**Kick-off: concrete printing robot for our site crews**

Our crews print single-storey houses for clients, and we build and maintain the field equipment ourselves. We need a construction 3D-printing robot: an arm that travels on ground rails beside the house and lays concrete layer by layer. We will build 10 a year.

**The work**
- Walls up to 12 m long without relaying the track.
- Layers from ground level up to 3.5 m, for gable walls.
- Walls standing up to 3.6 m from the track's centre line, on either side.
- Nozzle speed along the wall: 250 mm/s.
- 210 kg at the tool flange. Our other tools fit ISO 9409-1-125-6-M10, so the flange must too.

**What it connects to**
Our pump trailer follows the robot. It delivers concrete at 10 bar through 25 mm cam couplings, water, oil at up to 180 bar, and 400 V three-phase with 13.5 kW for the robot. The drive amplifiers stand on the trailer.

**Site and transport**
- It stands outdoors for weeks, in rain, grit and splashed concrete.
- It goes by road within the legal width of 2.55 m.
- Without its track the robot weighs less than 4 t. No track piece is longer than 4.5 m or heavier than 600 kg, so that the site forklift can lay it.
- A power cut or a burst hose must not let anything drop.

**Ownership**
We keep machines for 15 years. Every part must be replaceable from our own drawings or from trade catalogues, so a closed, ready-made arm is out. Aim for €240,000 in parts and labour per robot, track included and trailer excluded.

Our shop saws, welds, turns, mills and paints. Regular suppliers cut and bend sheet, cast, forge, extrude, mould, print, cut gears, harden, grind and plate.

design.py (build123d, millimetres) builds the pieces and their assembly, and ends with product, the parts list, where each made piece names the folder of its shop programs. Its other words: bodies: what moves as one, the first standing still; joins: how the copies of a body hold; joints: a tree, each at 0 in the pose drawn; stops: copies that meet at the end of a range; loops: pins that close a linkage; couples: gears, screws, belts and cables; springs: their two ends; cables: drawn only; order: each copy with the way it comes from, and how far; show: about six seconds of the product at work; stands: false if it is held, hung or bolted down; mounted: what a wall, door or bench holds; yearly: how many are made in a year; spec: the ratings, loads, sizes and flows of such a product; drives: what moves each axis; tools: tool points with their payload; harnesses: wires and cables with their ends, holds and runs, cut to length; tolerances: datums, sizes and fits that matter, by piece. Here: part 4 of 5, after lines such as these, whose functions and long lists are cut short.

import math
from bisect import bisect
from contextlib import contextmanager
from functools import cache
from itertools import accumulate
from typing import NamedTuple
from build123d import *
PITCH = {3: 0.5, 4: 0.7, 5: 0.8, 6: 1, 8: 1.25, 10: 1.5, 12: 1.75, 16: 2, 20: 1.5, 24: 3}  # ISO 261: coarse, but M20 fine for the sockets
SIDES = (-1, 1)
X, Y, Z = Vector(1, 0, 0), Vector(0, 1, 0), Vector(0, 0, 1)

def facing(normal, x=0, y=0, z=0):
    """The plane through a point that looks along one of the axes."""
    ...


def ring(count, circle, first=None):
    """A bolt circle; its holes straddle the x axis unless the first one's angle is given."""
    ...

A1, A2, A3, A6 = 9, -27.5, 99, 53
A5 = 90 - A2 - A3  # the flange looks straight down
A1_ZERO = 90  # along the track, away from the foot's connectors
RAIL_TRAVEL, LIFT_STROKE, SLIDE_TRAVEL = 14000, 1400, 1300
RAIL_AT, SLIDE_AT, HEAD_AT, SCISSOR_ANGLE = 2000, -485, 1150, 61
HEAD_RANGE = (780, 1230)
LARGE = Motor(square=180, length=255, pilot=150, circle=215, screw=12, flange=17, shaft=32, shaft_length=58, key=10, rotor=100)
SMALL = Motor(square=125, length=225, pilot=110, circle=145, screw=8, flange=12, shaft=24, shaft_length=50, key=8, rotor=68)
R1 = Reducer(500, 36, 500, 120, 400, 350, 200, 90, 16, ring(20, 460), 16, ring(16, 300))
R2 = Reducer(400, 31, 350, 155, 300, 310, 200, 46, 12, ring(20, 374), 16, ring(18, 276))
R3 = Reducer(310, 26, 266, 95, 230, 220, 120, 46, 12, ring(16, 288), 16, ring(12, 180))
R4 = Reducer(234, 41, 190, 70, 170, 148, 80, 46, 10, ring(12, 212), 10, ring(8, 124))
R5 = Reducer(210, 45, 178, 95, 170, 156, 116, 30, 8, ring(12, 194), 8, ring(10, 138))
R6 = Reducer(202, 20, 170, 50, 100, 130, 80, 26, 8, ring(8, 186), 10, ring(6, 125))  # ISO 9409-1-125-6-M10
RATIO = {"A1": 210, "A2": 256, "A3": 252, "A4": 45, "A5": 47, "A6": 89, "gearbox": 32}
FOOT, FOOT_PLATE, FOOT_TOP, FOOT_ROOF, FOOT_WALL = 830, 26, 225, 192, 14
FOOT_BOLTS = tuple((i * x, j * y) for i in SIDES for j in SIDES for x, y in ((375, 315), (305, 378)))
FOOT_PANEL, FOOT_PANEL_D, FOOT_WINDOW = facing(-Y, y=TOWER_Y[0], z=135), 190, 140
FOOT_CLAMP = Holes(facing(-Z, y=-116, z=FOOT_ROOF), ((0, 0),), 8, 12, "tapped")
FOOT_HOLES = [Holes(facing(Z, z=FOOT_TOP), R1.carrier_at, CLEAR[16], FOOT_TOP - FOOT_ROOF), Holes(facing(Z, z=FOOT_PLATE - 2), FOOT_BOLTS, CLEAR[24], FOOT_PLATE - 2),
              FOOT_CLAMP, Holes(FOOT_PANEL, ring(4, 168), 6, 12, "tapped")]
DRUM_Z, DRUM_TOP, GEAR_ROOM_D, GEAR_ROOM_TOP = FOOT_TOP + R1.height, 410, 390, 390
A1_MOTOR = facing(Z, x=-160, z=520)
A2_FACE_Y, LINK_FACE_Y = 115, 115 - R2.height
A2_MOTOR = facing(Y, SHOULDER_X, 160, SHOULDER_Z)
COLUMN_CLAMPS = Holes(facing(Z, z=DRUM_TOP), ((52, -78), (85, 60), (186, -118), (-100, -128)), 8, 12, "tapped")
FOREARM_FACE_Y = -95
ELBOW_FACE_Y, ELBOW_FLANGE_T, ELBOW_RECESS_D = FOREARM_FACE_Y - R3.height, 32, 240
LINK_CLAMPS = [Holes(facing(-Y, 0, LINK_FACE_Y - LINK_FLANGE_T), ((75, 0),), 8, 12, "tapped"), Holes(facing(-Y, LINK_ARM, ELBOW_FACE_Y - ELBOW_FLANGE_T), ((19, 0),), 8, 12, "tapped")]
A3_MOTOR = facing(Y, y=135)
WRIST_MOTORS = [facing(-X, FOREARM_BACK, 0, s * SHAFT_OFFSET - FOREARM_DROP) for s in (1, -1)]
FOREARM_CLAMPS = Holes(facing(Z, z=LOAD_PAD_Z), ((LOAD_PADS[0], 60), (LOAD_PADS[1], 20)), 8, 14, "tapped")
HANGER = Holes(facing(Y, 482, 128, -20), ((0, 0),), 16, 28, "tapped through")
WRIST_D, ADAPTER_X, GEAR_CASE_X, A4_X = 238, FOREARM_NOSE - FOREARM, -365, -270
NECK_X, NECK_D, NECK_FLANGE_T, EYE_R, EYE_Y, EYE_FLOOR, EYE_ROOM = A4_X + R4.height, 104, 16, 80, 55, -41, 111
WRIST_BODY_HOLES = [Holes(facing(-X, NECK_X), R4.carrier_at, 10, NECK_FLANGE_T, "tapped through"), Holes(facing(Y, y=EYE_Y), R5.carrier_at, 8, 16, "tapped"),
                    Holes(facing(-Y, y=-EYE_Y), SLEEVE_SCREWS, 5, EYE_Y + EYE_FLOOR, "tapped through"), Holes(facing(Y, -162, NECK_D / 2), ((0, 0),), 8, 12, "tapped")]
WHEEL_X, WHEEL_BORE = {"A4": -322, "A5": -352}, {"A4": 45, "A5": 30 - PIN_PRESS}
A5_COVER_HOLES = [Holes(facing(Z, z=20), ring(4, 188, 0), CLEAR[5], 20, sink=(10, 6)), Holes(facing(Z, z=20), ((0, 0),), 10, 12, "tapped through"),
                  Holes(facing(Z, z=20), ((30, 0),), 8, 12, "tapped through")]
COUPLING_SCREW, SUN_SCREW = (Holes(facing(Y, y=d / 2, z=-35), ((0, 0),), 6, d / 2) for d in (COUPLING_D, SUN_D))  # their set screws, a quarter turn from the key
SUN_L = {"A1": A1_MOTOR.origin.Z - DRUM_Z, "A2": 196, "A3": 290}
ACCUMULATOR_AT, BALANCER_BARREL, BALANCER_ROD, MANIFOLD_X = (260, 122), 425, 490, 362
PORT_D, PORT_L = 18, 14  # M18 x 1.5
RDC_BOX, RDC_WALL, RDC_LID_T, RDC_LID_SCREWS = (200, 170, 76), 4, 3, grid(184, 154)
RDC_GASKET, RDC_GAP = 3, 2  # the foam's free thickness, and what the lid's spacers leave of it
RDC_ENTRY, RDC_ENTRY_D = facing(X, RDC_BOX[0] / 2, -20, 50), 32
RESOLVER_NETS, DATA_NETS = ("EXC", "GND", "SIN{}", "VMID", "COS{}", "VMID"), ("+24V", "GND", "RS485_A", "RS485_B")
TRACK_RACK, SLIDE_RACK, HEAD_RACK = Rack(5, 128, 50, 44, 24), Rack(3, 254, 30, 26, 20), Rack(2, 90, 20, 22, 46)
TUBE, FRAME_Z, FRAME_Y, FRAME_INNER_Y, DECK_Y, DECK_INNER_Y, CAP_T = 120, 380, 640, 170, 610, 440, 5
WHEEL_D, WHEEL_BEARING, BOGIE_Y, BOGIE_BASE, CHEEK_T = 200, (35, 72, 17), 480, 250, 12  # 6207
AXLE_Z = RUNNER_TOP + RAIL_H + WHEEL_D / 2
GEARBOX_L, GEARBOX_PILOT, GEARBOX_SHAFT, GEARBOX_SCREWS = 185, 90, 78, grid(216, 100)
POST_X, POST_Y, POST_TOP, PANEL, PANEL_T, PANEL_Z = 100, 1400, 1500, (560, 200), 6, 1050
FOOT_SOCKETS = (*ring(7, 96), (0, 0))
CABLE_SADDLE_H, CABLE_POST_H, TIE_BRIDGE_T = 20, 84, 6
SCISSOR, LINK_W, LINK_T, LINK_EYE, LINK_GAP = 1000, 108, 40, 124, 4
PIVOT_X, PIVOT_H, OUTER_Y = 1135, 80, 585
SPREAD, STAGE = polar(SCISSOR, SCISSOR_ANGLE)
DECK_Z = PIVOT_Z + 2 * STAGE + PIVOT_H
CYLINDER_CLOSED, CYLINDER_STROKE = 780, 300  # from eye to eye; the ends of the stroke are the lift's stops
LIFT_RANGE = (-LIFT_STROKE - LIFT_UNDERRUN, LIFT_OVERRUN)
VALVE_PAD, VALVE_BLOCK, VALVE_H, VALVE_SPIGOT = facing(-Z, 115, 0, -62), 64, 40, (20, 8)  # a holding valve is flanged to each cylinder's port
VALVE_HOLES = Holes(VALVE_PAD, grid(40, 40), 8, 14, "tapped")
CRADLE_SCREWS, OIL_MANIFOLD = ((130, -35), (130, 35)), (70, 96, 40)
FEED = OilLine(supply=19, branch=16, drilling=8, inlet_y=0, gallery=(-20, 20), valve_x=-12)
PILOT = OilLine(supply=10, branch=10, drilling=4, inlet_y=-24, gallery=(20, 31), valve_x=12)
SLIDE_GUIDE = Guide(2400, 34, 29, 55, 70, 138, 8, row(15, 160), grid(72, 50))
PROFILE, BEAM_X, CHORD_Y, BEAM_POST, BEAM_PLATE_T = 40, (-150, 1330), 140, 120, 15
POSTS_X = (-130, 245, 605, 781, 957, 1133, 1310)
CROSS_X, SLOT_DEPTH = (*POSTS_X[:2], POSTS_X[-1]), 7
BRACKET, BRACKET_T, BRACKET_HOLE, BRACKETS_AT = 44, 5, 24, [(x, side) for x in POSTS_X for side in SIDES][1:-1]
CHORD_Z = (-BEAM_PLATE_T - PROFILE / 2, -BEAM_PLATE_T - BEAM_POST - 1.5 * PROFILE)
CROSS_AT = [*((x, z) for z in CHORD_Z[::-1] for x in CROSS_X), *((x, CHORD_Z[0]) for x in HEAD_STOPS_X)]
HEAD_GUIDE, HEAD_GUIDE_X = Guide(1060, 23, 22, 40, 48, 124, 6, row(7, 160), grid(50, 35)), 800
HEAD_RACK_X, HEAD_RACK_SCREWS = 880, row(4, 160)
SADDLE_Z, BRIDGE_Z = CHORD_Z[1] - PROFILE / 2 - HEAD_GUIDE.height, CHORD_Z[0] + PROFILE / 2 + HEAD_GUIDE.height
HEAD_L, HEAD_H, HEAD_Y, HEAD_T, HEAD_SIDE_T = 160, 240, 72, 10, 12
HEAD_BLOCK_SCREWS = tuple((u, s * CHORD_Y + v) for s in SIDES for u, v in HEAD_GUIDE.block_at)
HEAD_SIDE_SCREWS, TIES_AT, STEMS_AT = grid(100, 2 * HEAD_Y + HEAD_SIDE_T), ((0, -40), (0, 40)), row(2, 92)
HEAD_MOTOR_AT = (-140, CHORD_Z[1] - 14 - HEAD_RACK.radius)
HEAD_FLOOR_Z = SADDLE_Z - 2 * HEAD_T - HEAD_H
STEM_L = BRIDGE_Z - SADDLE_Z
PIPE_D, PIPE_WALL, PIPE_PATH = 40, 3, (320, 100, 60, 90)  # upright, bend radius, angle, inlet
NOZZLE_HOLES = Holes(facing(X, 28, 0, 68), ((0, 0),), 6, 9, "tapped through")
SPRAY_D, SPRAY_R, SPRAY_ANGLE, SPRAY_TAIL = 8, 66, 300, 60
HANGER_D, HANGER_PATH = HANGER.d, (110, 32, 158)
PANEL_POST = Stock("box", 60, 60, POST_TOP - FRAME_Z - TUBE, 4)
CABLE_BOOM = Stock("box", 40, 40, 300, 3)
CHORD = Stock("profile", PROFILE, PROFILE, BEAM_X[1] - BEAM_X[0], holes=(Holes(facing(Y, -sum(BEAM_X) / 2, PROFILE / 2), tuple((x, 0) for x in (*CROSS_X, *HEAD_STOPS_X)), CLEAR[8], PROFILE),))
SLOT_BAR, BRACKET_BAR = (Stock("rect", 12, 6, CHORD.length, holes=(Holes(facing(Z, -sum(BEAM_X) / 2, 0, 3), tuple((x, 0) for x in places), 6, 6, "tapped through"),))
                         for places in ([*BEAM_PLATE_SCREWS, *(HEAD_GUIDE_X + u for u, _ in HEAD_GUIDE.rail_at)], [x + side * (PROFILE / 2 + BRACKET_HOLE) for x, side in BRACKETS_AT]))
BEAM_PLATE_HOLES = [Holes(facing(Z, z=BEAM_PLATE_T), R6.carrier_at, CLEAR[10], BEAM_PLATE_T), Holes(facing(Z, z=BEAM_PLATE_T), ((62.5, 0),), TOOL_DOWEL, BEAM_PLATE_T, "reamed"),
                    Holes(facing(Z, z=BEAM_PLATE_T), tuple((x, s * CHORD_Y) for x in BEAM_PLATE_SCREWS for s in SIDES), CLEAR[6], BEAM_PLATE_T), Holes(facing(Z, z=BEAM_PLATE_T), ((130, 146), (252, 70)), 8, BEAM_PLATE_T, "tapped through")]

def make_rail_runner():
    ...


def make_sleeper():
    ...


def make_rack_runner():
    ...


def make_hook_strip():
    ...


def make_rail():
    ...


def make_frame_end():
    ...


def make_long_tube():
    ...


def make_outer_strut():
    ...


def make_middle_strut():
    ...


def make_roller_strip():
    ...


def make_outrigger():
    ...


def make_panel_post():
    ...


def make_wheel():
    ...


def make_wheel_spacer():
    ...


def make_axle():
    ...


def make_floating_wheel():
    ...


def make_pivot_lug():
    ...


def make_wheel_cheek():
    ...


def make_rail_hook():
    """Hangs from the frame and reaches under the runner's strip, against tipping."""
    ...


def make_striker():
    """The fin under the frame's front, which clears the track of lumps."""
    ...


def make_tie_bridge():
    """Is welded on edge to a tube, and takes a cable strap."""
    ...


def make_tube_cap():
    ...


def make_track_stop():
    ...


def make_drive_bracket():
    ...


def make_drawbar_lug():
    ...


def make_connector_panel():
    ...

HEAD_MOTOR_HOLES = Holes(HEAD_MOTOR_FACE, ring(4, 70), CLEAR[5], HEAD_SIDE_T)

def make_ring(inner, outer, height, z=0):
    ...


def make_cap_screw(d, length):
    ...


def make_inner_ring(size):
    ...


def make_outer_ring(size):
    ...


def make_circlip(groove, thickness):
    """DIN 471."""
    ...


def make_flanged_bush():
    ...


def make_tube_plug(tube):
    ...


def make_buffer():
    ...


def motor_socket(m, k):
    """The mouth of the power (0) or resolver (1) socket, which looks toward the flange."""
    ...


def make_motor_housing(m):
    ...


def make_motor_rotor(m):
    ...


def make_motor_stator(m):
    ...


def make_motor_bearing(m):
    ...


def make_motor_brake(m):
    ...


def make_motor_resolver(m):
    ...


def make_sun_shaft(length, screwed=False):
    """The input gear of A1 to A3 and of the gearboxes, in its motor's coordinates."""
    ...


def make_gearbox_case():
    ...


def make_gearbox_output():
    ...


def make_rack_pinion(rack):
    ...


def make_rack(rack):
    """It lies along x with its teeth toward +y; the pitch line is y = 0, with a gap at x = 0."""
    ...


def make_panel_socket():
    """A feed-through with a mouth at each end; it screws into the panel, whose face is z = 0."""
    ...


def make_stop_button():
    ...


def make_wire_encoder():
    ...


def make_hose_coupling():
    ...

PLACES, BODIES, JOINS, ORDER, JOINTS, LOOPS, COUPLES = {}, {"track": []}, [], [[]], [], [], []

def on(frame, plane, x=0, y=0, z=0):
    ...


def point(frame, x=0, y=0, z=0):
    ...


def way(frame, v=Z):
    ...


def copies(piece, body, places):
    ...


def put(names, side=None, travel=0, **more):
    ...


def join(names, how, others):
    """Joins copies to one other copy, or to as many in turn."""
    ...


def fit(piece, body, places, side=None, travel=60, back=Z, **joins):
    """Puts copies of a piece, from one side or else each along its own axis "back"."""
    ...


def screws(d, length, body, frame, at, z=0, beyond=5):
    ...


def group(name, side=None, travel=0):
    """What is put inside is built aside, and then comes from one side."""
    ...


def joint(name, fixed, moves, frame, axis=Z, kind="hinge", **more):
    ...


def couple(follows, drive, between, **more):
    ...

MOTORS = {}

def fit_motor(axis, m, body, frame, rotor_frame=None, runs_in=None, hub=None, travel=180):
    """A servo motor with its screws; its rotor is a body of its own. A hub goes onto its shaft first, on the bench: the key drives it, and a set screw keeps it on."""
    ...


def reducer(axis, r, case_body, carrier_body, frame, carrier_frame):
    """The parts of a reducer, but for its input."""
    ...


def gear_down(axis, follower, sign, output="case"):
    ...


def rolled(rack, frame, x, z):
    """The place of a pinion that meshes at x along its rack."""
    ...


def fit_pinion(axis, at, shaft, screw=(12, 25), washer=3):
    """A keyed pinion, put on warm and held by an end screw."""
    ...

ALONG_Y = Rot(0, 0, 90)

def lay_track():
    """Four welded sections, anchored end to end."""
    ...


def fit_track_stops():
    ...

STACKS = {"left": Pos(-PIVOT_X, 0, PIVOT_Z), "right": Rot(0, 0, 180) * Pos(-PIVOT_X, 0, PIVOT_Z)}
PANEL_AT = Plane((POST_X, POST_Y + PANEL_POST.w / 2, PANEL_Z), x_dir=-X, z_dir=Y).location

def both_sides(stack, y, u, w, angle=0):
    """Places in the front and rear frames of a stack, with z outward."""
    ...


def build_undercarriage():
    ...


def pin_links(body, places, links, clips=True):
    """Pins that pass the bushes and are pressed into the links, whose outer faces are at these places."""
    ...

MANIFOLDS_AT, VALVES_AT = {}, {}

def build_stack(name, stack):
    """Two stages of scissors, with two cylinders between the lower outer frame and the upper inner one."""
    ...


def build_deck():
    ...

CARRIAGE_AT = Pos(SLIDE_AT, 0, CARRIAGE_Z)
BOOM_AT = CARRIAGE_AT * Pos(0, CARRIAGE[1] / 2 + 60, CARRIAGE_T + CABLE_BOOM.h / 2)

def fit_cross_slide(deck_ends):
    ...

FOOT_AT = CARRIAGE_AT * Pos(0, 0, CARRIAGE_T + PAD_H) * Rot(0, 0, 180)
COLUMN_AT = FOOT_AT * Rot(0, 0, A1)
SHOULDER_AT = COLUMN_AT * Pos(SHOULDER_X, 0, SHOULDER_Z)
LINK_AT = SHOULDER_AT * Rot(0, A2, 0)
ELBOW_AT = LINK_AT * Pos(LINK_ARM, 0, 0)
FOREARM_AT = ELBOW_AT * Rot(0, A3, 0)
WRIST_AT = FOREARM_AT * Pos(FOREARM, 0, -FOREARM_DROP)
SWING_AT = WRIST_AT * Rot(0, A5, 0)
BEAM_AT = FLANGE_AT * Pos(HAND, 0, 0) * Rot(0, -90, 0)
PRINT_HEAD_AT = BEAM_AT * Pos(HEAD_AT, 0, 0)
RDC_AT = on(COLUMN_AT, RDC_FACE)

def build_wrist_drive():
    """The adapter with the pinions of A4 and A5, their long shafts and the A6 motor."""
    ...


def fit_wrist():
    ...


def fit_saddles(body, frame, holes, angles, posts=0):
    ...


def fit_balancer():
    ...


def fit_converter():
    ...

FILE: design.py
def build_arm():
    a1, a2, a3 = facing(-Z, z=DRUM_Z), facing(Y, y=LINK_FACE_Y), facing(-Y, y=FOREARM_FACE_Y)
    motors = {"A1": on(COLUMN_AT, A1_MOTOR) * Rot(0, 0, -90), "A2": on(COLUMN_AT, A2_MOTOR) * Rot(0, 0, 180), "A3": on(FOREARM_AT, A3_MOTOR) * Rot(0, 0, 180)}
    fit("Column", "column", COLUMN_AT)
    fit_saddles("column", COLUMN_AT, COLUMN_CLAMPS, (-52, 115, 10, 180), posts=1)
    put(reducer("A1", R1, "column", "carriage", on(COLUMN_AT, a1), on(FOOT_AT, a1)), -Z, 200)
    screws(16, 60, "column", on(COLUMN_AT, a1), R1.case_at, R1.flange_t)
    fit("Foot", "carriage", FOOT_AT, -Z, 150)
    screws(16, 60, "carriage", on(FOOT_AT, facing(-Z, z=FOOT_ROOF)), R1.carrier_at)
    fit_saddles("carriage", FOOT_AT, FOOT_CLAMP, (-90,), posts=1)
    with group("link arm", way(LINK_AT, -Y), 300):
        fit("Link arm", "link arm", LINK_AT)
        put(reducer("A2", R2, "link arm", "column", on(LINK_AT, a2), on(SHOULDER_AT, a2)), way(LINK_AT, Y), 60)
        screws(12, 50, "link arm", on(LINK_AT, a2), R2.case_at, R2.flange_t)
    screws(16, 70, "column", on(COLUMN_AT, A2_MOTOR), R2.carrier_at)
    with group("forearm", way(LINK_AT, Y), 150):
        fit("Forearm", "forearm", FOREARM_AT)
        put(reducer("A3", R3, "forearm", "link arm", on(FOREARM_AT, a3), on(ELBOW_AT, a3)), way(LINK_AT, -Y), 240)
        screws(12, 45, "forearm", on(FOREARM_AT, a3), R3.case_at, R3.flange_t)
    screws(16, 60, "link arm", on(ELBOW_AT, facing(-Y, y=ELBOW_FACE_Y - ELBOW_FLANGE_T)), R3.carrier_at)
    with group("wrist drive", way(WRIST_AT, X), 1000):
        build_wrist_drive()
    fit_wrist()
    for axis, body in (("A1", "column"), ("A2", "column"), ("A3", "forearm")):
        fit_motor(axis, LARGE, body, motors[axis], hub=(f"{axis} reducer input", SUN_SCREW), travel=SUN_L[axis] + 10)
        gear_down(axis, f"{axis} rotor", 1)
    for k, (axis, motor) in enumerate(zip(WHEEL_X, WRIST_MOTORS)):
        join(fit_motor(axis, SMALL, "forearm", on(FOREARM_AT, motor)), "press", [f"Motor coupling-{k + 1}"])
    for k, holes in enumerate(LINK_CLAMPS):
        fit_saddles("link arm", LINK_AT, holes, (90 * k,), posts=k)
    fit_saddles("forearm", FOREARM_AT, FOREARM_CLAMPS, (180, 90))
    boss_at = on(FOREARM_AT, HANGER.face)
    with group("hanger", way(boss_at), 40):
        fit("Hose hanger", "forearm", boss_at * Pos(0, 0, -1.5 * HANGER_D) * Rot(0, 0, 160))
        fit("Nut M16", "forearm", boss_at, back=-Z)  # locks it
    fit_converter()
    panel_at = on(FOOT_AT, FOOT_PANEL)
    with group("foot panel", way(panel_at), 40):
        fit("Foot panel", "carriage", panel_at)
        fit("Panel socket", "carriage", [panel_at * Pos(x, y, PANEL_T) for x, y in FOOT_SOCKETS])
    screws(6, 16, "carriage", panel_at, FOOT_HOLES[-1].at, PANEL_T)
    fit("Lid gasket", "column", RDC_AT * Pos(0, 0, RDC_BOX[2] - RDC_GAP), travel=20)
    fit("Converter lid", "column", RDC_AT * Pos(0, 0, RDC_BOX[2]), travel=20)
    fit("Tapping screw", "column", [RDC_AT * Pos(x, y, RDC_BOX[2] + RDC_LID_T) for x, y in RDC_LID_SCREWS], travel=15)
    fit_balancer()


def build_beam_side(y):
    """Two chords and seven uprights; the corner brackets are screwed to bars in the chords' slots and bolted through the uprights."""
    body, mid, frame = "beam", sum(BEAM_X) / 2, BEAM_AT * Pos(0, y, sum(CHORD_Z) / 2)
    fit("Chord", body, BEAM_AT * Pos(mid, y, CHORD_Z[1]))
    fit("Beam upright", body, [frame * Pos(x, 0, 0) * Rot(0, 90, 0) for x in POSTS_X], Z)
    fit("Chord", body, BEAM_AT * Pos(mid, y, CHORD_Z[0]))
    for up in SIDES:
        face = on(frame, facing(Z * up, z=-up * BEAM_POST / 2))
        fit("Bracket bar", body, face * Pos(mid, 0, -SLOT_DEPTH), back=X, travel=CHORD.length + 10)
        fit("Corner bracket", body, [face * Plane((x + side * PROFILE / 2, 0, 0), x_dir=X * side, z_dir=Y * -side).location for x, side in BRACKETS_AT], way(BEAM_AT, Y), 45)
        put(copies("Screw M6x16", body, [face * Pos(x, y, BRACKET_T) for x, y in BRACKET_BAR.holes[0].at]), path=[way(face, Z * 40), way(BEAM_AT, Y * 45)])
        bolts = [on(face, facing(X, x, 0, BRACKET_HOLE)) for x in POSTS_X]
        heads = [p * Pos(0, 0, PROFILE / 2 + BRACKET_T * (p is not bolts[-1])) for p in bolts]
        for length, places in ((60, heads[1:-1]), (55, [heads[0], heads[-1]])):
            put(copies(f"Screw M6x{length}", body, places), path=[way(bolts[0], Z * 85), way(BEAM_AT, Y * 45)])
        fit("Nut M6", body, [on(p, facing(-Z), z=PROFILE / 2 + BRACKET_T * (p is not bolts[0])) for p in bolts], travel=18)


def build_beam():
    body = "beam"
    faces = [on(BEAM_AT, facing(Z * up, 0, s * CHORD_Y, z + up * PROFILE / 2)) for z, up in zip(CHORD_Z, (1, -1)) for s in SIDES]
    rack_face = on(BEAM_AT, facing(-Y, 0, CHORD_Y - PROFILE / 2, CHORD_Z[1]))
    with group("rack side"):
        build_beam_side(CHORD_Y)
        for x, _ in HEAD_RACK_SCREWS:
            fit("Slot nut", body, rack_face * Pos(HEAD_RACK_X + x, 0, -SLOT_DEPTH), back=X, travel=720)
    fit("Cross member", body, [BEAM_AT * Pos(x, 0, z) * ALONG_Y for x, z in CROSS_AT], back=-X)
    with group("plain side", way(BEAM_AT, -Y), 60):
        build_beam_side(-CHORD_Y)
    fit("Screw M8x55", body, [on(BEAM_AT, facing(Y * s, x, s * (CHORD_Y + PROFILE / 2), z)) for s in SIDES for x, z in CROSS_AT])
    fit("Slot bar", body, [face * Pos(sum(BEAM_X) / 2, 0, -SLOT_DEPTH) for face in faces], back=X, travel=CHORD.length + 10)
    for face in faces:
        fit("Head rail", body, face * Pos(HEAD_GUIDE_X, 0, 0))
        screws(6, 25, body, face * Pos(HEAD_GUIDE_X, 0, 0), HEAD_GUIDE.rail_at, HEAD_GUIDE.rail_h - 8)
    fit("Head rack", body, HEAD_RACK_AT, -Z)
    screws(6, 30, body, rack_face * Pos(HEAD_RACK_X, 0, 0), HEAD_RACK_SCREWS, HEAD_RACK.width)
    fit("Head block", "head", [face * Pos(HEAD_AT, 0, 0) for face in faces], back=X, travel=260)


HEAD_RACK_AT = on(BEAM_AT, facing(Y, HEAD_RACK_X, CHORD_Y - (PROFILE + HEAD_RACK.width) / 2, HEAD_MOTOR_AT[1] + HEAD_RACK.radius))
PIPE_FLANGE_AT = PRINT_HEAD_AT * Pos(0, 0, HEAD_FLOOR_Z - STEM_L - 5)
PIPE_AT = PIPE_FLANGE_AT * Pos(0, 0, -30) * Rot(0, 0, 180)
INLET_AT = PIPE_AT * Pos(PIPE_PATH[1], 0, PIPE_PATH[0]) * Rot(0, PIPE_PATH[2], 0) * Pos(-PIPE_PATH[1], 0, PIPE_PATH[3] - 20)
NOZZLE_AT = PIPE_AT * Pos(0, 0, -55)
SPRAY_AT = PIPE_FLANGE_AT * Rot(0, 0, 90) * on(Location(), facing(-Y, -SPRAY_R, SPRAY_TAIL, -SPRAY_D / 2))
HEAD_DRIVE_AT = on(PRINT_HEAD_AT, facing(-Y, HEAD_MOTOR_AT[0], HEAD_Y, HEAD_MOTOR_AT[1]))


def build_head():
    body, floor_at = "head", PRINT_HEAD_AT * Pos(0, 0, HEAD_FLOOR_Z)
    fit("Head floor", body, floor_at)
    fit("Stem", body, [floor_at * Pos(x, y, -STEM_L / 2) * Rot(0, 90, 0) for x, y in STEMS_AT], -Z)
    screws(8, 25, body, floor_at, STEMS_AT, HEAD_T)
    with group("spray ring", -Z, 40):
        flange = fit("Pipe flange", body, PIPE_FLANGE_AT)
        hoop = fit("Spray ring", body, SPRAY_AT, -Z, weld=flange)
    screws(8, 20, body, on(PIPE_FLANGE_AT, facing(-Z)), STEMS_AT)
    pipe = fit("Feed pipe", body, PIPE_AT, travel=340, weld=flange)
    fit("Hose coupling", body, INLET_AT, weld=pipe)
    fit("Nozzle", body, NOZZLE_AT, -Z)
    fit("Set screw", body, on(NOZZLE_AT, NOZZLE_HOLES.face, z=2), travel=15)
    fit("Hose tail", body, on(SPRAY_AT, facing(-Z)), travel=10, crimp=hoop)  # its nut squeezes a cutting ring on the tube
    fit("Blind cap", body, SPRAY_AT * Pos(SPRAY_R, 0, SPRAY_TAIL) * Rot(0, SPRAY_ANGLE, 0) * Pos(-SPRAY_R, 0, -2), travel=8, weld=hoop)
    for piece, y in (("Head motor side", HEAD_Y + HEAD_SIDE_T), ("Head side", -HEAD_Y)):
        fit(piece, body, on(floor_at, facing(-Y, 0, y, HEAD_T)), Z)
    screws(6, 20, body, on(floor_at, facing(-Z)), HEAD_SIDE_SCREWS)
    saddle_at = PRINT_HEAD_AT * Pos(0, 0, SADDLE_Z - HEAD_T)
    with group("saddle", Z, 60):
        fit("Head saddle", body, saddle_at)
        fit("Stem", body, [saddle_at * Pos(x, y, HEAD_T + STEM_L / 2) * Rot(0, 90, 0) for x, y in TIES_AT], Z)
        screws(8, 25, body, on(saddle_at, facing(-Z)), TIES_AT)
    screws(6, 20, body, saddle_at, HEAD_SIDE_SCREWS, HEAD_T)
    pinion_at = rolled(HEAD_RACK, HEAD_RACK_AT, HEAD_AT + HEAD_MOTOR_AT[0] - HEAD_RACK_X, HEAD_RACK.width / 2) * Rot(180, 0, 0)
    output = copies("Head motor output", "head pinion", pinion_at * Pos(0, 0, 48))
    put(copies("Head motor case", body, HEAD_DRIVE_AT) + output, way(HEAD_DRIVE_AT), 60)
    screws(5, 20, body, on(HEAD_DRIVE_AT, facing(-Z)), HEAD_MOTOR_HOLES.at, HEAD_SIDE_T)
    pinion = fit_pinion("head", pinion_at, output, (5, 12), 2)
    joint("head pinion", body, "head pinion", HEAD_DRIVE_AT)
    couple("head pinion", "head", pinion + ["Head rack-1"], ratio=math.degrees(1 / HEAD_RACK.radius), unit=True)


def fit_tool():
    plate_at = BEAM_AT * Pos(0, 0, -BEAM_PLATE_T)
    with group("beam plate", -Z, 60):  # the dowel is pressed in on the bench, and slides into the tool flange
        beam_plate = fit("Beam plate", "beam", plate_at)
        fit("Dowel 10x24", "beam", BEAM_AT * Pos(*BEAM_PLATE_HOLES[1].at[0], -13), Z, press=beam_plate)
    screws(10, 30, "beam", on(plate_at, facing(-Z)), R6.carrier_at)
    fit_saddles("wrist", WRIST_AT, WRIST_BODY_HOLES[-1], (35,), posts=1)
    fit_saddles("swing", on(SWING_AT, facing(Y, y=EYE_Y + R5.height)), A5_COVER_HOLES[2], (0,))
    fit_saddles("beam", plate_at, BEAM_PLATE_HOLES[3], (45, -60), posts=1)
    with group("beam", -Z, 100):
        build_beam()
    for name, (_, y) in zip(copies("Screw M6x25", "beam", [BEAM_AT * Pos(x, y) for x, y in BEAM_PLATE_HOLES[2].at]), BEAM_PLATE_HOLES[2].at):
        put([name], path=[[0, 0, 28], way(BEAM_AT, Y * y)])
    with group("head", -Z, 320):
        build_head()
    screws(6, 20, "head", on(PRINT_HEAD_AT, facing(-Z, z=SADDLE_Z - HEAD_T)), HEAD_BLOCK_SCREWS)
    bridge_at = PRINT_HEAD_AT * Pos(0, 0, BRIDGE_Z)
    fit("Head bridge", "head", bridge_at)
    screws(8, 20, "head", bridge_at, TIES_AT, 4)
    fit("Hose guide", "head", [bridge_at * Pos(0, s * CHORD_Y, 4) for s in SIDES])
    screws(6, 25, "head", bridge_at, HEAD_BLOCK_SCREWS, 14)


def build_robot():
    joint("rail", "track", "undercarriage", Pos(0, 0, AXLE_Z), Y, "slide", range=[-RAIL_AT, RAIL_TRAVEL - RAIL_AT])
    joint("lift", "undercarriage", "deck", Pos(0, 0, DECK_Z), Z, "slide", range=list(LIFT_RANGE))  # the scissors are its only guide
    joint("slide", "deck", "carriage", CARRIAGE_AT, X, "slide", range=[s * SLIDE_TRAVEL / 2 - SLIDE_AT for s in SIDES])
    joint("A1", "carriage", "column", FOOT_AT * Pos(0, 0, DRUM_Z - R1.height / 2), range=[s * 185 + A1_ZERO - A1 for s in SIDES])
    joint("A2", "column", "link arm", SHOULDER_AT, Y, range=[-140 - A2, -5 - A2])
    joint("A3", "link arm", "forearm", ELBOW_AT, Y, range=[-120 - A3, 155 - A3])
    joint("A4", "forearm", "wrist", WRIST_AT * Pos(A4_X + R4.height / 2, 0, 0), X, range=[-350, 350])
    joint("A5", "wrist", "swing", WRIST_AT, Y, range=[s * 125 - A5 for s in SIDES])
    joint("A6", "swing", "beam", BEAM_AT, range=[s * 350 - A6 for s in SIDES])
    joint("head", "beam", "head", PRINT_HEAD_AT * Pos(0, 0, SADDLE_Z), X, "slide", range=[x - HEAD_AT for x in HEAD_RANGE])
    lay_track()
    with group("undercarriage", -Y, 4000):
        build_undercarriage()
    fit_track_stops()
    top_links = {name: build_stack(name, stack) for name, stack in STACKS.items()}
    with group("deck", Z, 200):
        deck_ends = build_deck()
    for name, stack in STACKS.items():
        pin_links(f"{name} upper outer", both_sides(stack, OUTER_Y + LINK_T, 0, 2 * STAGE), top_links[name], False)
    fit_cross_slide(deck_ends)
    with group("arm", Z, 500):
        build_arm()
    for x, y in FOOT_BOLTS:
        put(copies("Foot bolt", "carriage", FOOT_AT * Pos(x, y, FOOT_PLATE - 2)), path=[[0, 0, 330], way(FOOT_AT, Vector(x, y) if x > 0 else X * -500)])
    fit_tool()


build_robot()


# ---- Parts list
WHITE, ORANGE, BLACK, ALLOY = "#d9d9d4 paint", "#e2571b paint", "#1c1e23 paint", "aluminium"
S235, S355, AL, IRON, STAINLESS = "mild steel S235", "structural steel S355", "aluminium 6061-T6", "ductile iron", "stainless steel 304"
MADE = [
    (S235, "#77736c paint", ["Sleeper", "Rail runner", "Rack runner", "Hook strip", "Track stop"]),
    (S355, "#77736c paint", ["Rail"]),
    (S355, WHITE, ["Long tube", "Frame end", "Deck end", "Outer strut", "Middle strut", "Outrigger", "Tube cap", "Tie bridge", "Roller strip", "Guide seat", "Pivot lug", "Wheel cheek", "Rail hook", "Striker", "Drive bracket",
                   "Drawbar lug", "Panel post", "Connector panel", "Deck sheet", "Slide stop", "Gusset", "Inner link", "Outer link", "Cradle tube", "Lever tube", "Inner tie", "Outer tie", "Cradle cheek", "Lift lever",
                   "Cradle plate", "Carriage plate", "Foot pad", "Cable boom"]),
    ("steel C45", "#5d5248 paint", ["Wheel", "Floating wheel"]),
    ("steel C45", "zinc steel", ["Axle", "Wheel spacer", "Roller"]),
    ("steel C45", "steel", ["Cross shaft", "Bearing sleeve", "Bearing spacer", "Thrust collar"]),
    ("bearing steel 100Cr6", "steel", ["A5 tube"]),
    ("hardened shaft steel", "steel", ["A6 shaft"]),
    ("alloy steel 42CrMo4", "steel", ["A4 pinion shaft", "A5 pinion shaft", "A4 wheel", "A5 wheel"]),
    ("alloy steel 42CrMo4", "zinc steel", ["Tail pin", "Crank pin", "Scissor pin", "Cylinder pin"]),
    (IRON, "#3a3e48 paint", ["Foot"]),
    (S235, "#3a3e48 paint", ["Foot panel"]),
    (IRON, ORANGE, ["Column", "Link arm", "Wrist body", "Swing housing"]),
    ("aluminium A356", ORANGE, ["Forearm"]),
    (AL, ORANGE, ["Wrist adapter", "Gear case", "A5 cover", "Belt cover"]),
    ("PA12", "dark grey plastic", ["Converter box"]),
    (AL, "#6d7076 paint", ["Converter lid"]),
    ("FR4", "green", ["Converter board"]),
    ("aluminium 6063-T6", ALLOY, ["Chord", "Beam upright", "Cross member", "Stem", "Hose guide"]),
    (AL, ALLOY, ["Beam plate", "Head saddle", "Head bridge", "Head floor", "Head side", "Head motor side"]),
    (S355, "zinc steel", ["Long shaft"]),
    (S235, "zinc steel", ["Slot bar", "Bracket bar"]),
    (STAINLESS, "stainless steel", ["Feed pipe", "Pipe flange", "Nozzle", "Spray ring", "Hose hanger"]),
]
PIECES = {name: {"folder": name.lower().replace(" ", "_"), "material": material, "finish": finish} for material, finish, names in MADE for name in names}


def hub_thread(screw, m):
    """From a hub's outside to its motor's shaft."""
    return [{"male": False, "d": screw.d, "pitch": PITCH[screw.d], "from": list(screw.face.origin), "to": list(screw.face.offset(m.shaft / 2 - screw.depth).origin)}]


def tapped(d, at, top, depth):
    return [{"male": False, "d": d, "pitch": PITCH[d], "from": [x, y, top], "to": [x, y, top - depth]} for x, y in at]


def stud(d, length):
    return [{"male": True, "d": d, "pitch": PITCH[d], "from": [0, 0, 0], "to": [0, 0, -length]}]


def port(male, x, z, length):
    return {"male": male, "d": PORT_D, "pitch": 1.5, "from": [x, 0, z], "to": [x + length, 0, z]}


def buy(piece, name, finish="steel", material="steel", **more):
    PIECES[piece] = {"bought": name, "finish": finish, "material": material, **more}


PIECES.update({piece: {"bought": f"ISO4762 {piece.split()[1]}", "finish": "blackened steel"} for piece in PLACES if piece.startswith("Screw M")})
PIECES.update({"Tapping screw": {"bought": "TAPPING 2.9x9.5"}, "Nut M6": {"bought": "ISO4032 M6"}, "Washer M6": {"bought": "ISO7089 M6"}, "Set screw": {"bought": "ISO4026 M6x10"}, "Hub screw": {"bought": "ISO4026 M6x6"}, "Nut M16": {"bought": "ISO4032 M16"}, "Earth screw": {"bought": "ISO4762 M6x10"},
               "Oil plug": {"bought": "ISO4026 M10x10"}, "Dowel 8x20": {"bought": "ISO2338 8x20"}, "Dowel 10x24": {"bought": "ISO2338 10x24"}})
buy("Foot bolt", "hexagon bolt M24 x 60, 10.9, with captive conical washer", "blackened steel", threads=stud(24, 60))
for size, rating, grams in (("Large", "5.5 kW, 26 N m rated, 62 N m peak, 5000 rpm at most, with resolver and 24 V brake of 32 N m", (5000, 8500, 400, 2600, 300, 7200)),
                            ("Small", "2.8 kW, 10 N m rated, 24 N m peak, 4500 rpm at most, with resolver and 24 V brake of 12 N m", (2300, 3500, 220, 1100, 250, 3100))):
    for part, g in zip(("housing", "stator", "bearing", "brake", "resolver", "rotor"), grams):
        buy(f"{size} motor {part}", f"AC servo motor 400 V, {rating}", {"housing": BLACK, "stator": "copper"}.get(part, "steel"), grams=g)
for axis, r, grams in (("A1", R1, (52000, 52000)), ("A2", R2, (22000, 66000)), ("A3", R3, (13000, 23000)), ("A4", R4, (8500, 7000)), ("A5", R5, (6000, 10500)), ("A6", R6, (3400, 4600))):
    unit = f"cycloidal reducer {r.flange}, ratio {RATIO[axis]}, with two angular-contact main bearings and lip seal"
    buy(f"{axis} reducer case", unit, BLACK if r is R4 else ORANGE, grams=grams[0], threads=tapped(5, A5_COVER_HOLES[0].at, 0, -13) if r is R5 else [])
    buy(f"{axis} reducer carrier", unit, "blackened steel", grams=grams[1], threads=[] if r in (R4, R5) else tapped(r.carrier_screw, r.carrier_at, r.height, 2 * r.carrier_screw))
    buy(f"{axis} reducer input", unit, **({"threads": hub_thread(SUN_SCREW, LARGE)} if axis in SUN_L else {}))
    buy(f"{axis} main bearing", unit)
    buy(f"{axis} lip seal", unit, "black rubber", "rubber FKM")

GEARBOX = f"planetary gearbox 142, two stages, ratio {RATIO['gearbox']}, 450 N m"
buy("Gearbox case", GEARBOX, "#56544f paint", grams=12000, threads=tapped(12, ring(4, LARGE.circle), GEARBOX_L, 22))
buy("Gearbox output", GEARBOX, grams=5500, threads=tapped(12, [(0, 0)], -GEARBOX_SHAFT, -28))
buy("Gearbox sun", GEARBOX)
HEAD_MOTOR = "servo planetary gear motor 48 V 400 W, ratio 20, with absolute encoder, brake and CAN drive"
buy("Head motor case", HEAD_MOTOR, BLACK, ALLOY, grams=2500, threads=tapped(5, HEAD_MOTOR_HOLES.at, 0, -10))
buy("Head motor output", HEAD_MOTOR, threads=tapped(5, [(0, 0)], -48, -12.5))
buy("End washer 12", "shaft-end washer 13 x 37 x 3", "zinc steel")
buy("End washer 5", "shaft-end washer 5.3 x 20 x 2", "zinc steel")
for bar, pinion, rack in (("Track rack", "Rail pinion", TRACK_RACK), ("Slide rack", "Slide pinion", SLIDE_RACK), ("Head rack", "Head pinion", HEAD_RACK)):
    for piece in (bar, pinion):
        buy(piece, f"hardened rack set, module {rack.module}, {rack.width} wide, with pinion of {rack.pinion} teeth", "blackened steel")
for name, g, size, grams in (("Slide", SLIDE_GUIDE, "35, long, 2400 long, 60.2 kN", (15100, 1920)), ("Head", HEAD_GUIDE, "25, long, 1060 long, 32.7 kN", (3400, 690))):
    buy(f"{name} rail", f"profile rail and carriage {size}", "ground steel", "bearing steel", grams=grams[0])
    buy(f"{name} block", f"profile rail and carriage {size}", "#4d5651 paint", "bearing steel", grams=grams[1], threads=tapped(g.screw, g.block_at, g.height, 12))
for name, number in (("Wheel", 6207), ("Pinion", 6004), ("Tube", 6006), ("Sleeve", 6002), ("Cheek", 6009)):
    for part in ("inner", "outer"):
        buy(f"{name} bearing {part} ring", f"deep-groove ball bearing {number}-2RS", material="bearing steel")
buy("Needle bearing 12", "needle bearing HK1212, 12 x 18 x 12", material="bearing steel")
buy("Needle bearing 30", "needle bearing HK3016, 30 x 37 x 16", material="bearing steel")
for d, thickness in ((20, 1.2), (30, 1.5), (35, 1.5)):
    buy(f"Circlip {d}", f"shaft circlip DIN 471 {d} x {thickness}", "blackened steel", "spring steel", flexible=True)
buy("Support ring", "support ring DIN 988, 35 x 45 x 2")
buy("Flanged bush", "flanged wrapped bronze bush 40 x 44 x 43, with graphite pockets", "bronze", "bronze")
buy("Buffer", "rubber buffer 50 x 40 with M10 stud", "black rubber", "rubber NR", threads=stud(10, 16))
buy("Large mitre gear", "hardened mitre gear, module 2, 36 teeth, bore 30")
buy("Small mitre gear", "hardened mitre gear, module 1.5, 24 teeth, bore 12")
buy("Shaft coupling", "pinned sleeve coupling 20 to 28")
buy("Motor coupling", "pinned sleeve coupling 24 keyed to 28")
for size in ("4x24", "4x40", "6x36"):
    buy(f"Spring pin {size}", f"slotted spring pin ISO 8752, {size}", "blackened steel", "spring steel")
buy("Thrust washer", "sintered bronze thrust washer 12 x 24, matched for 0.1 of play", "bronze", "bronze")
buy("Tension roller", "smooth tension roller 26 x 19 on an eccentric of 3, with sealed bearings")
buy("Lid gasket", "die-cut closed-cell foam gasket, 3 thick", "black rubber", "foam EPDM")
buy("A6 coupling", "sleeve coupling 24 keyed to 12 with flat, tapped M6 for a set screw", threads=hub_thread(COUPLING_SCREW, SMALL))
buy("Pulley", "timing pulley HTD 5M, 32 teeth, 15 mm belt, one flange, bore 15")
buy("Belt", "timing belt round-tooth 5 mm pitch, 15 wide, endless, 400 long, 80 teeth, 800 N working pull", "black rubber", "rubber CR")
LIFT_CYLINDER = f"hydraulic cylinder 80/45 x {CYLINDER_STROKE}, {CYLINDER_CLOSED} closed, with stop tube and port flange, eye ends for 30 mm pins, 180 bar"
buy("Cylinder barrel", LIFT_CYLINDER, WHITE, grams=16000, threads=tapped(VALVE_HOLES.d, [(VALVE_PAD.origin.X + x, y) for x, y in VALVE_HOLES.at], VALVE_PAD.origin.Z, -VALVE_HOLES.depth))
buy("Cylinder rod", LIFT_CYLINDER, "chrome", grams=9500)
buy("Holding valve", "flange-mounted load-holding valve block, pilot-operated 4:1, vented, with hose-burst valve and face O-ring, 250 bar", "zinc steel", grams=1300)
buy("Oil manifold", "hydraulic manifold block with two tee galleries, 250 bar", "zinc steel", grams=2000)
BALANCER = "hydropneumatic balancer cylinder 60/40 x 230 with two nitrogen accumulators of 0.9 l, gauge and bellows, 176 bar"
buy("Balancer cylinder", BALANCER, BLACK, grams=19000, threads=[port(False, MANIFOLD_X, s * ACCUMULATOR_AT[1], PORT_L + 4) for s in SIDES])
buy("Accumulator", BALANCER, BLACK, grams=5500, threads=[port(True, MANIFOLD_X - ACCUMULATOR_AT[0], 0, PORT_L)])
buy("Balancer rod", BALANCER, "chrome", grams=6600)
buy("Bellows", BALANCER, "black rubber", "rubber CR", grams=400)
buy("Post plug", "ribbed plug for square tube 60 x 60", "black plastic", "LDPE")
buy("Boom plug", "ribbed plug for square tube 40 x 40", "black plastic", "LDPE")
buy("Sealing cap", "bore sealing cap 60 x 16", "black rubber", "rubber EPDM")
buy("Grommet", "split cable entry grommet for a hole of 32", "black rubber", "rubber EPDM")
buy("Corner bracket", "die-cast corner bracket for 40 profile, slot 8", ALLOY, ALLOY)
buy("Slot nut", "slide-in slot nut M6 for profile slot 8", "zinc steel", threads=tapped(6, [(0, 0)], SLOT_BAR.h / 2, SLOT_BAR.h))
buy("Panel socket", "circular connector M23, panel feed-through M20 x 1.5, 630 V 28 A, coded", "nickel", "brass", grams=90, threads=stud(20, 16))
buy("Bulkhead union", "bulkhead union M20 x 1.5, 315 bar", "zinc steel", grams=110, threads=stud(20, 16))
buy("Emergency stop", "emergency stop button in its box, two NC contacts, IP66", "yellow plastic", "PC", grams=220)
buy("Lift encoder", "draw-wire absolute encoder, 2500 mm, 24 V", "dark grey plastic", ALLOY, grams=900)
for piece, height in (("Cable saddle", CABLE_SADDLE_H), ("Cable post", CABLE_POST_H)):
    buy(piece, f"cable strap saddle, {height} high, with M8 stud", "zinc steel", threads=stud(8, 10))
buy("Hose coupling", "mortar cam-lever coupling 25 with weld socket 40, 40 bar", "stainless steel", STAINLESS)
buy("Hose tail", "compression fitting for tube of 8, with hose tail", "stainless steel", STAINLESS)
buy("Blind cap", "weld-in plug for tube 8 x 1", "stainless steel", STAINLESS)


# ---- Wiring and hoses
# Supply, all from the cabinets on the towed platform, through the connector panel:
#   400 V three-phase from the servo amplifiers: 10 A each to A1, A2, A3, slide and rail, 6 A each to A4, A5 and A6, with 24 V, 1 A for each brake;
#   24 V, 0.3 A and RS-485 to the converter board, which reads the arm's six resolvers; the resolvers of slide and rail go to their amplifiers;
#   48 V, 5 A and CAN to the drive in the head motor; 24 V and CAN to the lift encoder;
#   oil at up to 180 bar, in equal flows from a divider, to the lift's two manifolds and on to the holding valve on each cylinder;
#   pilot oil at 50 bar by the same way, which opens those valves, so that the lift sinks by its weight; without it they are shut;
#   both contacts of the emergency stop lie in the safety chain, which cuts the amplifiers, the brakes' supply and the pumps.
# The fuses and the residual-current breaker stand in those cabinets
LENGTHS = {  # free lengths of the runs
    "foot A1 > tunnel": 135, "foot A2 > tunnel": 145, "foot A3 > tunnel": 140, "foot A4 > tunnel": 130, "foot A5 > tunnel": 125, "foot A6 > tunnel": 120, "foot data > tunnel": 125,
    "foot head > tunnel": 120, "tunnel > foot": 110, "foot > column": 625, "column > hub": 72, "hub > shoulder": 103, "hub > cheek": 255, "cheek > A2 motor": 490, "cheek > A2 resolver": 500,
    "hub > tail": 365, "tail > A1 motor": 245, "tail > A1 resolver": 315, "tail > box": 405, "box > J1": 170, "box > J2": 170, "box > J3": 170, "box > J4": 175, "box > J5": 175,
    "box > J6": 185, "box > J7": 170, "shoulder > link": 420, "link > elbow": 1160, "elbow > front pad": 810, "front pad > rear pad": 450, "rear pad > A3 motor": 360,
    "rear pad > A3 resolver": 410, "rear pad > A4 motor": 255, "rear pad > A4 resolver": 255, "rear pad > A5 motor": 475, "rear pad > A5 resolver": 480, "front pad > A6 motor": 495,
    "front pad > A6 resolver": 475, "front pad > hanger": 560, "hanger > neck": 1290, "neck > hand": 350, "hand > flange": 1170, "flange > beam": 205, "beam > head motor": 950,
    "panel A1 > mast": 425, "panel A2 > mast": 435, "panel A3 > mast": 455, "panel A4 > mast": 480, "panel A5 > mast": 510, "panel A6 > mast": 480, "panel data > mast": 490,
    "panel head > mast": 510, "panel slide > mast": 530, "panel slide resolver > mast": 700, "panel rail > post": 385, "panel rail resolver > post": 380, "panel encoder > post": 405,
    "panel stop > post": 430, "mast > boom": 2100, "boom > fan": 145, "fan > foot A1": 240, "fan > foot A2": 255, "fan > foot A3": 250, "fan > foot A4": 230, "fan > foot A5": 215,
    "fan > foot A6": 210, "fan > foot data": 220, "fan > foot head": 225, "fan > slide motor": 515, "fan > slide resolver": 570, "panel earth > mast": 555, "fan > carriage earth": 185,
    "post > stop": 550, "post > outrigger": 780, "post > encoder": 640, "outrigger > frame": 730, "frame > rail motor": 620, "frame > rail resolver": 660,
}
COLOURS = ("brown", "white", "green", "yellow", "grey", "pink")
HEAD_NETS = ("+48V", "0V", "HEAD_CAN_H", "HEAD_CAN_L")
ARM_AXES = [f"A{k}" for k in range(1, 7)]
FOOT_LINES = [*ARM_AXES, "data", "head"]
PANEL_LINES = [*FOOT_LINES, "slide", "slide resolver", "rail", "rail resolver", "encoder", "stop"]


def place_of(copy):
    piece, k = copy.rsplit("-", 1)
    return PLACES[piece][int(k) - 1]


def plug(copy, kind, at, out, **more):
    return {"on": copy, "by": kind, "at": point(place_of(copy), *at), "out": way(place_of(copy), out), **more}


def panel_plug(line, foot, outside):
    k = len(PANEL_LINES) + FOOT_LINES.index(line) if foot else PANEL_LINES.index(line)
    return plug(f"Panel socket-{k + 1}", "M23 6", (0, 0, 20 if outside else -16), Z if outside else -Z, keyed="coded inserts")


def motor_plugs(axis):
    """The angled sockets swivel; those of A6 look backward, and are plugged before the motor goes into the forearm."""
    m, _, (housing, _) = MOTORS[axis]
    back = axis == "A6"
    return {f"{axis} {name}": plug(housing, kind, motor_socket(m, k) + Z * 26 * back, Z if back else -Z, keyed="coded inserts", **({"after": "@A6 motor"} if back else {}))
            for k, (name, kind) in enumerate((("motor", "M23 6"), ("resolver", "M17 6")))}


def strap(copy, bundle):
    """A tie on the bar of a saddle, post or bridge."""
    height = (CABLE_POST_H if "post" in copy else CABLE_SADDLE_H) + bundle / 2 + 0.5
    return hold(place_of(copy), (0, height, TIE_BRIDGE_T / 2) if "bridge" in copy else (0, 0, height), X, copy)


def hold(frame, at, along, tie=None):
    return {**({"tie": tie} if tie else {}), "at": point(frame, *at), "along": way(frame, Vector(along).normalized())}


def run(start, end, *stretches, cover=None):
    """A stretch is a frame and the points in it by which the fitter leads the run."""
    via = [start, LENGTHS.get(f"{start} > {end}", 0), *(point(frame, *p) for frame, *points in stretches for p in points), end]
    return {"via": via, "cover": cover} if cover else via


def motor_cores(axis):
    large = MOTORS[axis][0] is LARGE
    size, amps = (2.5, 10) if large else (1.5, 6)
    cores = (("U", size, "black", amps), ("V", size, "brown", amps), ("W", size, "grey", amps), ("PE", size, "green-yellow", 0), ("BRAKE+", 0.5, "red", 1), ("BRAKE-", 0.5, "blue", 1))
    return [(net if net == "PE" else f"{axis.upper()}_{net}", *rest) for net, *rest in cores]


def power_cable(axis, start, end):
    cores = motor_cores(axis)
    return {"kind": f"6x{cores[0][1]} screened robot cable 600 V", "from": start, "to": end, "cores": [[net, str(k), str(k), colour, amps] for k, (net, _, colour, amps) in enumerate(cores, 1)]}


def signal_cable(nets, size, start, end, amps=0.05):
    cores = [[net, str(k + 1), str(k + 1), COLOURS[k], amps if k < 2 else 0.02] for k, net in enumerate(nets)]
    return {"kind": f"{len(nets)}x{size} screened robot cable, twisted pairs", "from": start, "to": end, "cores": cores}


def arm_harness():
    """Single motor wires and screened signal cables: up the bore of A1, through the link arm, and round the elbow."""
    return {
        "name": "Arm",
        "ends": {**{f"foot {line}": {**panel_plug(line, True, False), "after": "@foot panel"} for line in FOOT_LINES}, **{name: end for axis in ARM_AXES for name, end in motor_plugs(axis).items()},
                 **{f"J{k}": {"board": "Converter board-1", "ref": f"J{k}", "fitted_in_place": True, "keyed": "numbered sleeves"} for k in range(1, 8)},
                 "head motor": plug("Head motor case-1", "M17 4", (-44, 0, 150), -X)},
        "after": "Converter board-1",
        "holds": {"tunnel": hold(FOOT_AT, (0, -225, 112), Y), "foot": strap("Cable post-2", 24), "column": strap("Cable post-1", 24), "hub": hold(COLUMN_AT, (100, -122, 484), (1, -0.5, -0.5)),
                  "cheek": strap("Cable saddle-1", 12), "shoulder": strap("Cable saddle-2", 23), "tail": strap("Cable saddle-3", 20), "box": hold(on(RDC_AT, RDC_ENTRY), (0, 0, -2), -Z) | {"by": "Grommet-1"},
                  "link": strap("Cable saddle-4", 23), "elbow": hold(ELBOW_AT, (0, ELBOW_FACE_Y - ELBOW_FLANGE_T - CABLE_POST_H + 2, 0), -Y, "Cable post-3"),
                  "rear pad": strap("Cable saddle-5", 18), "front pad": strap("Cable saddle-6", 23),
                  "hanger": hold(place_of("Hose hanger-1"), (50, 0, HANGER_PATH[0] + HANGER_PATH[1] + HANGER_D / 2 + 4), -X, "Hose hanger-1"),
                  "neck": strap("Cable post-4", 7), "hand": strap("Cable saddle-7", 7), "flange": strap("Cable post-5", 7), "beam": strap("Cable saddle-8", 7)},
        "runs": [*(run(f"foot {line}", "tunnel") for line in FOOT_LINES), run("tunnel", "foot"),
                 run("foot", "column", (FOOT_AT, (0, -30, 140), (0, 0, 240), (0, 0, 410))), run("column", "hub", cover="braid"), run("hub", "shoulder", cover="braid"),
                 run("hub", "cheek", (COLUMN_AT, (160, -85, 462), (125, -5, 442)), cover="braid"),
                 *(run("cheek", f"A2 {name}", (COLUMN_AT, (62, 135, 500), (85, 188, 578), (190, 198, 596), (238, y, z)), cover=cover) for name, y, z, cover in (("motor", 245, 672, "braid"), ("resolver", 265, 645, None))),
                 run("hub", "tail", (COLUMN_AT, (135, -180, 455), (60, -205, 440), (-40, -135, 440)), cover="braid"),
                 run("tail", "A1 motor", (COLUMN_AT, (-143, -116, 520)), cover="braid"), run("tail", "A1 resolver", (COLUMN_AT, (-176, -116, 520))),
                 run("tail", "box", (COLUMN_AT, (-260, -135, 434), (-345, -190, 428), (-400, -205, 428)), cover="braid"), *(run("box", f"J{k}") for k in range(1, 8)),
                 run("shoulder", "link", (COLUMN_AT, (300, -108, 500), (335, -106, 630)), cover="braid"),
                 run("link", "elbow", (LINK_AT, (350, -195, 0), (700, -250, 0), (1040, -248, 0)), cover="braid"),
                 run("elbow", "front pad", (FOREARM_AT, (50, -405, 18), (190, -415, 68), (285, -290, 104), (270, -140, 150)), cover="braid"),
                 run("front pad", "rear pad", (FOREARM_AT, (160, 100, 196), (0, 95, 190)), cover="braid"),
                 *(run("rear pad", f"{axis} {name}", (FOREARM_AT, *points), cover=cover) for axis, points in (("A3", ((-225, 130, 160), (-160, 195, 70))), ("A4", ((-240, 95, 140),)), ("A5", ((-235, 140, 120), (-235, 145, -60))))
                   for name, cover in (("motor", "braid"), ("resolver", None))),
                 *(run("front pad", f"A6 {name}", (FOREARM_AT, (250, 85, 200), (298, 48, 130), (325, 52, 40), (420, 75, -30)), cover=cover) for name, cover in (("motor", "braid"), ("resolver", None))),
                 run("front pad", "hanger", (FOREARM_AT, (210, 140, 195), (240, 235, 90), (320, 254, -35))),
                 run("hanger", "neck", (FOREARM_AT, (640, 170, 130), (800, -20, 260), (930, 110, 90))), run("neck", "hand", (WRIST_AT, (-125, 165, -35), (-100, 215, -90), (-40, 205, -35))),
                 run("hand", "flange", (SWING_AT, (110, 300, 40)), (BEAM_AT, (-130, 420, 130), (-170, 200, 100), (40, 120, 90))),
                 run("flange", "beam", (BEAM_AT, (195, 160, 60))),
                 run("beam", "head motor", (BEAM_AT, (330, -20, -40), (430, -70, -300), (640, -76, -360)))],
        "wires": [[net, f"foot {axis}.{k}", f"{axis} motor.{k}", f"{size} mm2 {colour} silicone 600 V", amps] for axis in ARM_AXES for k, (net, size, colour, amps) in enumerate(motor_cores(axis), 1)],
        "cables": [*(signal_cable([net.format(k) for net in RESOLVER_NETS], 0.14, f"J{k}", f"A{k} resolver") for k in range(1, 7)),
                   signal_cable(DATA_NETS, 0.25, "foot data", "J7", 0.3), signal_cable(HEAD_NETS, 0.5, "foot head", "head motor", 5)],
    }


def lift_harness():
    """From the connector panel: to the undercarriage's own units, and in a hanging loop to the carriage."""
    world = Location()
    resolver = ("R1", "R2", "S1", "S3", "S2", "S4")
    return {
        "name": "Lift",
        "ends": {**{f"panel {line}": panel_plug(line, False, False) for line in PANEL_LINES}, **{f"foot {line}": panel_plug(line, True, True) for line in FOOT_LINES}, **motor_plugs("slide"), **motor_plugs("rail"),
                 "encoder": plug("Lift encoder-1", "M12 4", (0, 70, 46), Y, keyed="A coding"), "stop": plug("Emergency stop-1", "M12 4", (36, 0, 28), X, keyed="B coding"),
                 "panel earth": plug("Earth screw-1", "ring M6", (0, 0, 0), -Y), "carriage earth": plug("Earth screw-3", "ring M6", (0, 0, 0), Y)},
        "holds": {"mast": strap("Tie bridge-1", 39), "boom": hold(BOOM_AT, (0, CABLE_BOOM.length / 2 - 20, 40), -Y, "Cable boom-1"),
                  "fan": hold(CARRIAGE_AT, (0, 690, 130), (0, -1, 0.6)), **{name: strap(f"Tie bridge-{k}", 19) for k, name in enumerate(("post", "outrigger", "frame"), 2)}},
        "runs": [*(run(f"panel {line}", "mast") for line in PANEL_LINES[:10]), *(run(f"panel {line}", "post") for line in PANEL_LINES[10:]),
                 run("mast", "boom", (world, (10, 1250, POST_TOP + 150), (-170, 1150, POST_TOP + 20), (-420, 1060, POST_TOP + 110), (SLIDE_AT, 1020, 2300)), cover="spiral"), run("boom", "fan", cover="spiral"),
                 *(run("fan", f"foot {line}") for line in FOOT_LINES), *(run("fan", f"slide {name}", (CARRIAGE_AT, (110, 610, 165), (300, 622, 200))) for name in ("motor", "resolver")),
                 run("panel earth", "mast", (PANEL_AT, (56, 30, -50), (60, 90, -105), (45, 220, -105))), run("fan", "carriage earth"),
                 run("post", "stop", (PANEL_AT, (55, -290, -80), (70, -240, 20), (30, -40, 34))), run("post", "outrigger", (world, (25, POST_Y - 80, 520), (10, POST_Y - 250, FRAME_Z + 25)), cover="spiral"), run("post", "encoder"),
                 run("outrigger", "frame", (world, (0, FRAME_Y, FRAME_Z - 20), (-120, 330, FRAME_Z - 10)), cover="spiral"),
                 *(run("frame", f"rail {name}", (world, (-600, 260, 330), (-680, 190, 250))) for name in ("motor", "resolver"))],
        "wires": [["PE", "panel earth.1", "carriage earth.1", "10 mm2 green-yellow flex"]],
        "cables": [*(power_cable(axis, f"panel {axis}", f"foot {axis}") for axis in ARM_AXES), *(power_cable(axis, f"panel {axis}", f"{axis} motor") for axis in ("slide", "rail")),
                   *(signal_cable([f"{axis.upper()}_{net}" for net in resolver], 0.14, f"panel {axis} resolver", f"{axis} resolver") for axis in ("slide", "rail")),
                   signal_cable(DATA_NETS, 0.25, "panel data", "foot data", 0.3), signal_cable(HEAD_NETS, 0.75, "panel head", "foot head", 5),
                   signal_cable(("+24V", "GND", "LIFT_CAN_H", "LIFT_CAN_L"), 0.25, "panel encoder", "encoder", 0.1), signal_cable(("STOP_A1", "STOP_A2", "STOP_B1", "STOP_B2"), 0.25, "panel stop", "stop")],
    }


def hose(d, finish, *stations):
    """Stations are a body, a frame, and a point and direction in that frame."""
    return {"d": d, "finish": finish, "through": [[body, point(frame, *at), way(frame, Vector(along).normalized())] for body, frame, at, along in stations]}


def hoses():
    world, hanger = Location(), place_of("Hose hanger-1")
    unions = [("undercarriage", place, (0, 0, -16), -Z) for place in PLACES["Bulkhead union"]]
    concrete = hose(35, "#cfc9bb plastic", ("undercarriage", PLACES["Hose coupling"][0], (0, 0, 100), Z), ("deck", world, (314, 760, 2060), (-0.2, 0, 1)), ("carriage", world, (150, 420, 2800), (-0.1, -1, 0.3)),
                    ("carriage", world, (150, -560, 2700), (-0.2, -1, -0.5)), ("carriage", world, (-220, -760, 1900), (-0.55, 0, -0.8)), ("carriage", world, (-760, -760, 1530), -X), ("column", world, (-1288, -720, 2145), (-0.25, 0.1, 1)),
                    ("forearm", world, (-1528, -520, 3025), (-0.35, 0.1, 1)), ("forearm", hanger, (24, 10, 82), (-0.4, 1, 0.1)), ("swing", BEAM_AT, (390, 0, 630), (0.5, -0.25, -1)), ("beam", BEAM_AT, (560, 0, -20), (0.15, 0, -1)), ("head", INLET_AT, (0, 0, 100), -Z))
    water = hose(10, "black rubber", unions[2], ("deck", world, (260, 740, 2060), (-0.2, 0, 1)), ("carriage", world, (150, 720, 2560), (-0.2, -0.3, 1)), ("carriage", world, (100, 400, 2720), -Y),
                 ("carriage", world, (70, -400, 2700), (-0.3, -1, 0)), ("carriage", FOOT_AT, (-120, 520, -30), (1, 0, 0.2)),
                 ("column", COLUMN_AT, (250, 285, 380), (0.1, 0, 1)), ("column", COLUMN_AT, (360, 285, 490), (1, 0, -0.3)), ("link arm", COLUMN_AT, (800, 240, 170), X), ("forearm", FOREARM_AT, (380, 145, -70), (-0.6, 0, 1)),
                 ("forearm", FOREARM_AT, (740, 120, 20), X), ("beam", BEAM_AT, (330, -40, -20), (0.5, 0, -1)), ("head", on(SPRAY_AT, facing(-Z)), (0, 0, 12), -Z))
    oil = []
    for line, line_unions in ((FEED, unions[:2]), (PILOT, unions[3:])):
        x, z = line.gallery
        for union, name, strut_x in zip(line_unions, STACKS, (-30, 30)):
            body, manifold = f"{name} lower outer", MANIFOLDS_AT[name] * Pos(CRADLE_SCREWS[0][0], 0, z)
            oil.append(hose(line.supply, "black rubber", union, ("undercarriage", world, (strut_x + line.inlet_y, 420, FRAME_Z + TUBE + 12), -Y), (body, manifold, (-OIL_MANIFOLD[0] / 2, line.inlet_y, 0), X)))
            for side, s in (("front", 1), ("rear", -1)):
                barrel = f"{name} {side} barrel"
                oil.append(hose(line.branch, "black rubber", (body, manifold, (x, s * OIL_MANIFOLD[1] / 2, 0), Y * s), (body, manifold, (35 + x, s * 235, 30), Y * s), (barrel, VALVES_AT[barrel], (line.valve_x, 0, VALVE_H), -Z)))
    return [concrete, water, *oil, hose(1, "stainless steel", ("undercarriage", place_of("Lift encoder-1"), (0, 0, 104), Z), ("deck", world, (-POST_X, DECK_Y + TUBE / 2, DECK_Z + 30), Z))]


if __name__ == "__main__":
    def placed(piece, shape):
        return [place * shape for place in PLACES[piece]]

    assembly = Compound(children=[
        *placed("Rail runner", make_rail_runner()),  # Rail runner
        *placed("Sleeper", make_sleeper()),  # Sleeper
        *placed("Rack runner", make_rack_runner()),  # Rack runner
        *placed("Hook strip", make_hook_strip()),  # Hook strip
        *placed("Rail", make_rail()),  # Rail
        *placed("Track rack", make_rack(TRACK_RACK)),  # Track rack
        *placed("Screw M10x35", make_cap_screw(10, 35)),  # Screw M10x35
        *placed("Frame end", make_frame_end()),  # Frame end
        *placed("Long tube", make_long_tube()),  # Long tube
        *placed("Tube cap", make_tube_cap()),  # Tube cap
        *placed("Outer strut", make_outer_strut()),  # Outer strut
        *placed("Middle strut", make_middle_strut()),  # Middle strut
        *placed("Roller strip", make_roller_strip()),  # Roller strip
        *placed("Pivot lug", make_pivot_lug()),  # Pivot lug
        *placed("Wheel cheek", make_wheel_cheek()),  # Wheel cheek
        *placed("Rail hook", make_rail_hook()),  # Rail hook
        *placed("Striker", make_striker()),  # Striker
        *placed("Drive bracket", make_drive_bracket()),  # Drive bracket
        *placed("Drawbar lug", make_drawbar_lug()),  # Drawbar lug
        *placed("Outrigger", make_outrigger()),  # Outrigger
        *placed("Panel post", make_panel_post()),  # Panel post
        *placed("Connector panel", make_connector_panel()),  # Connector panel
        *placed("Hose coupling", make_hose_coupling()),  # Hose coupling
        *placed("Tie bridge", make_tie_bridge()),  # Tie bridge
        *placed("Post plug", make_tube_plug(PANEL_POST)),  # Post plug
        *placed("Flanged bush", make_flanged_bush()),  # Flanged bush
        *placed("Wheel", make_wheel()),  # Wheel
        *placed("Wheel bearing outer ring", make_outer_ring(WHEEL_BEARING)),  # Wheel bearing outer ring
        *placed("Wheel bearing inner ring", make_inner_ring(WHEEL_BEARING)),  # Wheel bearing inner ring
        *placed("Wheel spacer", make_wheel_spacer()),  # Wheel spacer
        *placed("Support ring", make_ring(35.1, 45, 2)),  # Support ring
        *placed("Axle", make_axle()),  # Axle
        *placed("Circlip 35", make_circlip(33, 1.5)),  # Circlip 35
        *placed("Floating wheel", make_floating_wheel()),  # Floating wheel
        *placed("Gearbox output", make_gearbox_output()),  # Gearbox output
        *placed("Gearbox sun", make_sun_shaft(100)),  # Gearbox sun
        *placed("Gearbox case", make_gearbox_case()),  # Gearbox case
        *placed("Screw M12x35", make_cap_screw(12, 35)),  # Screw M12x35
        *placed("Rail pinion", make_rack_pinion(TRACK_RACK)),  # Rail pinion
        *placed("End washer 12", make_ring(13, 37, 3)),  # End washer 12
        *placed("Screw M12x25", make_cap_screw(12, 25)),  # Screw M12x25
        *placed("Large motor housing", make_motor_housing(LARGE)),  # Large motor housing
        *placed("Large motor stator", make_motor_stator(LARGE)),  # Large motor stator
        *placed("Large motor bearing", make_motor_bearing(LARGE)),  # Large motor bearing
        *placed("Large motor brake", make_motor_brake(LARGE)),  # Large motor brake
        *placed("Large motor resolver", make_motor_resolver(LARGE)),  # Large motor resolver
        *placed("Large motor rotor", make_motor_rotor(LARGE)),  # Large motor rotor
        *placed("Panel socket", make_panel_socket()),  # Panel socket
        *placed("Bulkhead union", make_panel_socket()),  # Bulkhead union
        *placed("Earth screw", make_cap_screw(6, 10)),  # Earth screw
        *placed("Emergency stop", make_stop_button()),  # Emergency stop
        *placed("Screw M5x12", make_cap_screw(5, 12)),  # Screw M5x12
        *placed("Lift encoder", make_wire_encoder()),  # Lift encoder
        *placed("Track stop", make_track_stop()),  # Track stop
        *placed("Buffer", make_buffer()),  # Buffer
